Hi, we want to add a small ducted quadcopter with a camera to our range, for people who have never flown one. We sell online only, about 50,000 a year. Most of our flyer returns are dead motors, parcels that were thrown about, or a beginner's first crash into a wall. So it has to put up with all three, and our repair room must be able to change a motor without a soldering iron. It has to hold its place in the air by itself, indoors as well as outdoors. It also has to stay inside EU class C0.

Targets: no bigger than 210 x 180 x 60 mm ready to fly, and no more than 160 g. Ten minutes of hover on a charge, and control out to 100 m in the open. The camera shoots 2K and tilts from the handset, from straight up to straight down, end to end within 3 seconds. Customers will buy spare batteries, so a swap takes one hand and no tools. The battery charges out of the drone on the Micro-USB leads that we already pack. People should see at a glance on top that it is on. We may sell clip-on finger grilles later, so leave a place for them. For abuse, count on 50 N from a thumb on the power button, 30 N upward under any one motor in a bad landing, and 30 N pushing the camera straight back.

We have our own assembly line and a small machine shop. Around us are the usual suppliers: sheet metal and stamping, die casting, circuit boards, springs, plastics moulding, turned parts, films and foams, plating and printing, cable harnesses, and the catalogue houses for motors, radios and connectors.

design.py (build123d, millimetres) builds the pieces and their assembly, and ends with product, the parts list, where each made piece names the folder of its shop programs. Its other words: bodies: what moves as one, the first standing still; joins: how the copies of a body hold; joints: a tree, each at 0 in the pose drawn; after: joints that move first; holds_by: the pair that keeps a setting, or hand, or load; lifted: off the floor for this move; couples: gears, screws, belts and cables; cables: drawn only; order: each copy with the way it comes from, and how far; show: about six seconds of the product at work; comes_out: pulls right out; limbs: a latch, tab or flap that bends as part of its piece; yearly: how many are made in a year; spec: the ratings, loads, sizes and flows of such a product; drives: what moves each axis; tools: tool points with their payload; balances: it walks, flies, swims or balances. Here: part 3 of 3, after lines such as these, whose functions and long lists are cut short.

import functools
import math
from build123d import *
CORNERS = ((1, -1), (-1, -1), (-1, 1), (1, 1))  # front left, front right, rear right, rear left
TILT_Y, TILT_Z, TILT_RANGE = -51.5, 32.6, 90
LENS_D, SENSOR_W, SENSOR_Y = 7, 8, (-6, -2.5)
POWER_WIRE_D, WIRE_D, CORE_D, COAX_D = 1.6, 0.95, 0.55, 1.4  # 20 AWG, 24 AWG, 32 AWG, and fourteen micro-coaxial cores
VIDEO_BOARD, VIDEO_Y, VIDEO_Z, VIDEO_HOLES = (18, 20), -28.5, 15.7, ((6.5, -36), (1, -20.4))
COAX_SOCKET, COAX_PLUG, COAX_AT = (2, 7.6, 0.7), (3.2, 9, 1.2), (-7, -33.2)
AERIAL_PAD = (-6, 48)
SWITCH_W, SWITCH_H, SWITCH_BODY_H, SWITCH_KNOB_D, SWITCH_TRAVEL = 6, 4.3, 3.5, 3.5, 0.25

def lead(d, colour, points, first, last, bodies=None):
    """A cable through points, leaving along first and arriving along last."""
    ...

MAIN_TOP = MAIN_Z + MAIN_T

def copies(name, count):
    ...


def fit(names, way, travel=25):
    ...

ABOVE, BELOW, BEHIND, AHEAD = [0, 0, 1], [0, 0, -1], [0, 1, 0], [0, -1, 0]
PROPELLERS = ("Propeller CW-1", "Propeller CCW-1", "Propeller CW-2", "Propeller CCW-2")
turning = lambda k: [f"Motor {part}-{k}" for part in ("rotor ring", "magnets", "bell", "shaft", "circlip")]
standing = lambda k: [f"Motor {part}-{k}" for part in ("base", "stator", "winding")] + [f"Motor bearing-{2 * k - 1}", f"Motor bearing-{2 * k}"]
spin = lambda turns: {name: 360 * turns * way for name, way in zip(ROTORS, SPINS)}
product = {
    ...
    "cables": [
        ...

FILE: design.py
        # of the camera: laid in the split trunnion, where it twists, and down through the port
        lead(COAX_D, "black", [(-2.4, TILT_Y + SENSOR_Y[1], TILT_Z), (-7, TILT_Y - 0.3, TILT_Z), (-10.9, TILT_Y - 0.7, TILT_Z), (-14.8, TILT_Y + 3.6, TILT_Z), (-14.4, -41, 34), (-13, -33.6, 32.6), (-12.6, -31.6, 26.6), (-12.9, COAX_AT[1], 19.4),
                              (COAX_AT[0] - COAX_PLUG[0] / 2, COAX_AT[1], VIDEO_Z - COAX_D / 2)], (-0.7, 0.7, 0), (1, 0, 0), ["camera"] * 2 + ["frame"] * 7),
        # the two aerials, which end free
        lead(0.6, "grey", [(*AERIAL_PAD, MAIN_TOP), (AERIAL_PAD[0], AERIAL_PAD[1], 31), (AERIAL_PAD[0], 43, 36), (AERIAL_PAD[0], 25, 39.5)], ABOVE, (0, -1, 0.2)),
        lead(0.6, "grey", [(7, -19.8, VIDEO_Z), (6, -19.2, 12.8), (2, -18.8, 12), (-8, -18.4, 12), (-11.6, -15.4, 12.6), (-12.4, -14, 18)], BELOW, ABOVE),
    ],
    "order": [
        {"put": ["Lower frame-1"]},
        *[fit(standing(k) + turning(k), ABOVE) for k in (1, 2, 3, 4)],
        fit(copies("Pod cap", 4), BELOW), fit(copies("Motor screw, nylon patch", 12), BELOW),
        {"group": "video", "steps": [{"put": ["Video board-1"]}, fit("Heat sink-1", ABOVE)]},
        fit("@video", BELOW), fit(copies("Video board screw", 2), BELOW),
        {"group": "flight board", "steps": [{"put": ["Main board-1"]}, fit(copies("Motor socket", 4) + copies("Signal socket", 3), ABOVE), fit("Battery plug-1", BELOW)]},
        fit("@flight board", ABOVE), fit(copies("Main board screw", 4), ABOVE),
        *[{"put": [f"Motor plug-{k}"], "path": [[6.5 * sx, 0, 0], [0, 0, 20]]} for k, (sx, _) in enumerate(CORNERS, 1)],
        {"group": "camera", "steps": [{"put": ["Camera front-1"]}, fit("Lens bezel-1", AHEAD), fit(["Camera module-1", "Camera lens-1"], BEHIND), fit("Tilt gear-1", BEHIND), fit("Camera back-1", BEHIND),
                                      fit(copies("Camera screw", 2), BEHIND)]},
        fit("@camera", ABOVE),
        fit(["Servo case-1", "Servo output-1"], ABOVE), {"put": ["Servo wheel-1"], "path": [[2, 0, 0], [0, 0, 30]]}, fit("Wheel screw-1", [1, 0, 0]),  # the wheel is meshed in view, mark to mark
        fit("Servo tape-1", ABOVE), fit("Servo clamp-1", ABOVE), fit(copies("Clamp screw", 2), ABOVE),
        fit(copies("Signal plug", 2), ABOVE),
        # the video board's underside is still open
        {"put": ["Signal plug-6"], "path": [[-3.5, 0, 0], [0, 0, -20]]}, fit("Camera plug-1", BELOW),
        {"group": "belly", "steps": [{"put": ["Belly cover-1"]}, fit("Belly window-1", BELOW), fit("Optical flow module-1", ABOVE), fit("Flow module screw-1", ABOVE)]},
        {"put": ["Signal plug-5"], "path": [[3.5, 0, 0], [0, 0, -20]]},
        fit("@belly", BELOW), fit(copies("Belly screw", 2), ABOVE),
        {"group": "panel", "steps": [{"put": ["Panel board-1"]}, fit(["Power switch-1", "Power switch knob-1"], ABOVE), fit("Signal socket-4", BELOW)]},
        {"group": "top", "steps": [{"put": ["Upper shell-1"]}, fit("Icon panel-1", ABOVE), fit("Power button-1", BELOW, 30), fit("@panel", BELOW, 30), fit(copies("Panel board screw", 3), BELOW, 30), fit("Signal plug-4", BELOW)]},
        fit("Signal plug-3", ABOVE),
        fit("@top", ABOVE, 35), fit(copies("Ring screw", 14) + copies("Web screw", 4) + copies("Cheek screw", 2), BELOW),
        fit(list(PROPELLERS), ABOVE),
        {"group": "charger", "steps": [{"put": ["Charge board-1"]}, fit("Battery socket-1", ABOVE)]},
        {"group": "cell", "steps": [{"put": ["Battery cell-1"]}, fit("Cell pad-1", ABOVE), fit(["Cell buffer-1", "Cell thermistor-1"], AHEAD)]},
        {"group": "pack", "steps": [{"put": ["Battery case-1"]}, fit(["@charger", "@cell"], ABOVE),  # their leads are soldered on the bench
                                    fit(copies("Charge board screw", 2), ABOVE), fit("Battery lid-1", ABOVE)]},
        fit("@pack", BEHIND, 80),
    ],
    "show": [
        {"move": {"power": SWITCH_TRAVEL}, "seconds": 0.3}, {"move": {"power": 0}, "seconds": 0.2}, {"light": True, "seconds": 0.2},
        {"move": spin(2), "seconds": 1, "steady": True},
        {"move": {**spin(6), "camera tilt": TILT_RANGE}, "seconds": 1.5, "steady": True},
        {"move": {**spin(11), "camera tilt": -45}, "seconds": 1.8, "steady": True},
        {"move": {**spin(14), "camera tilt": 0}, "seconds": 1, "steady": True},
    ],
    "spec": {"size": [185, 158, 52], "grams": 139, "volts": 3.7, "watts": 27, "run_hours": 0.16, "use": "toy, outdoor",
             "loads": [{"on": "Power button-1", "newtons": 50, "way": BELOW}, {"on": "Pod cap-1", "newtons": 30, "way": ABOVE}, {"on": "Camera front-1", "newtons": 30, "way": BEHIND}]},
}
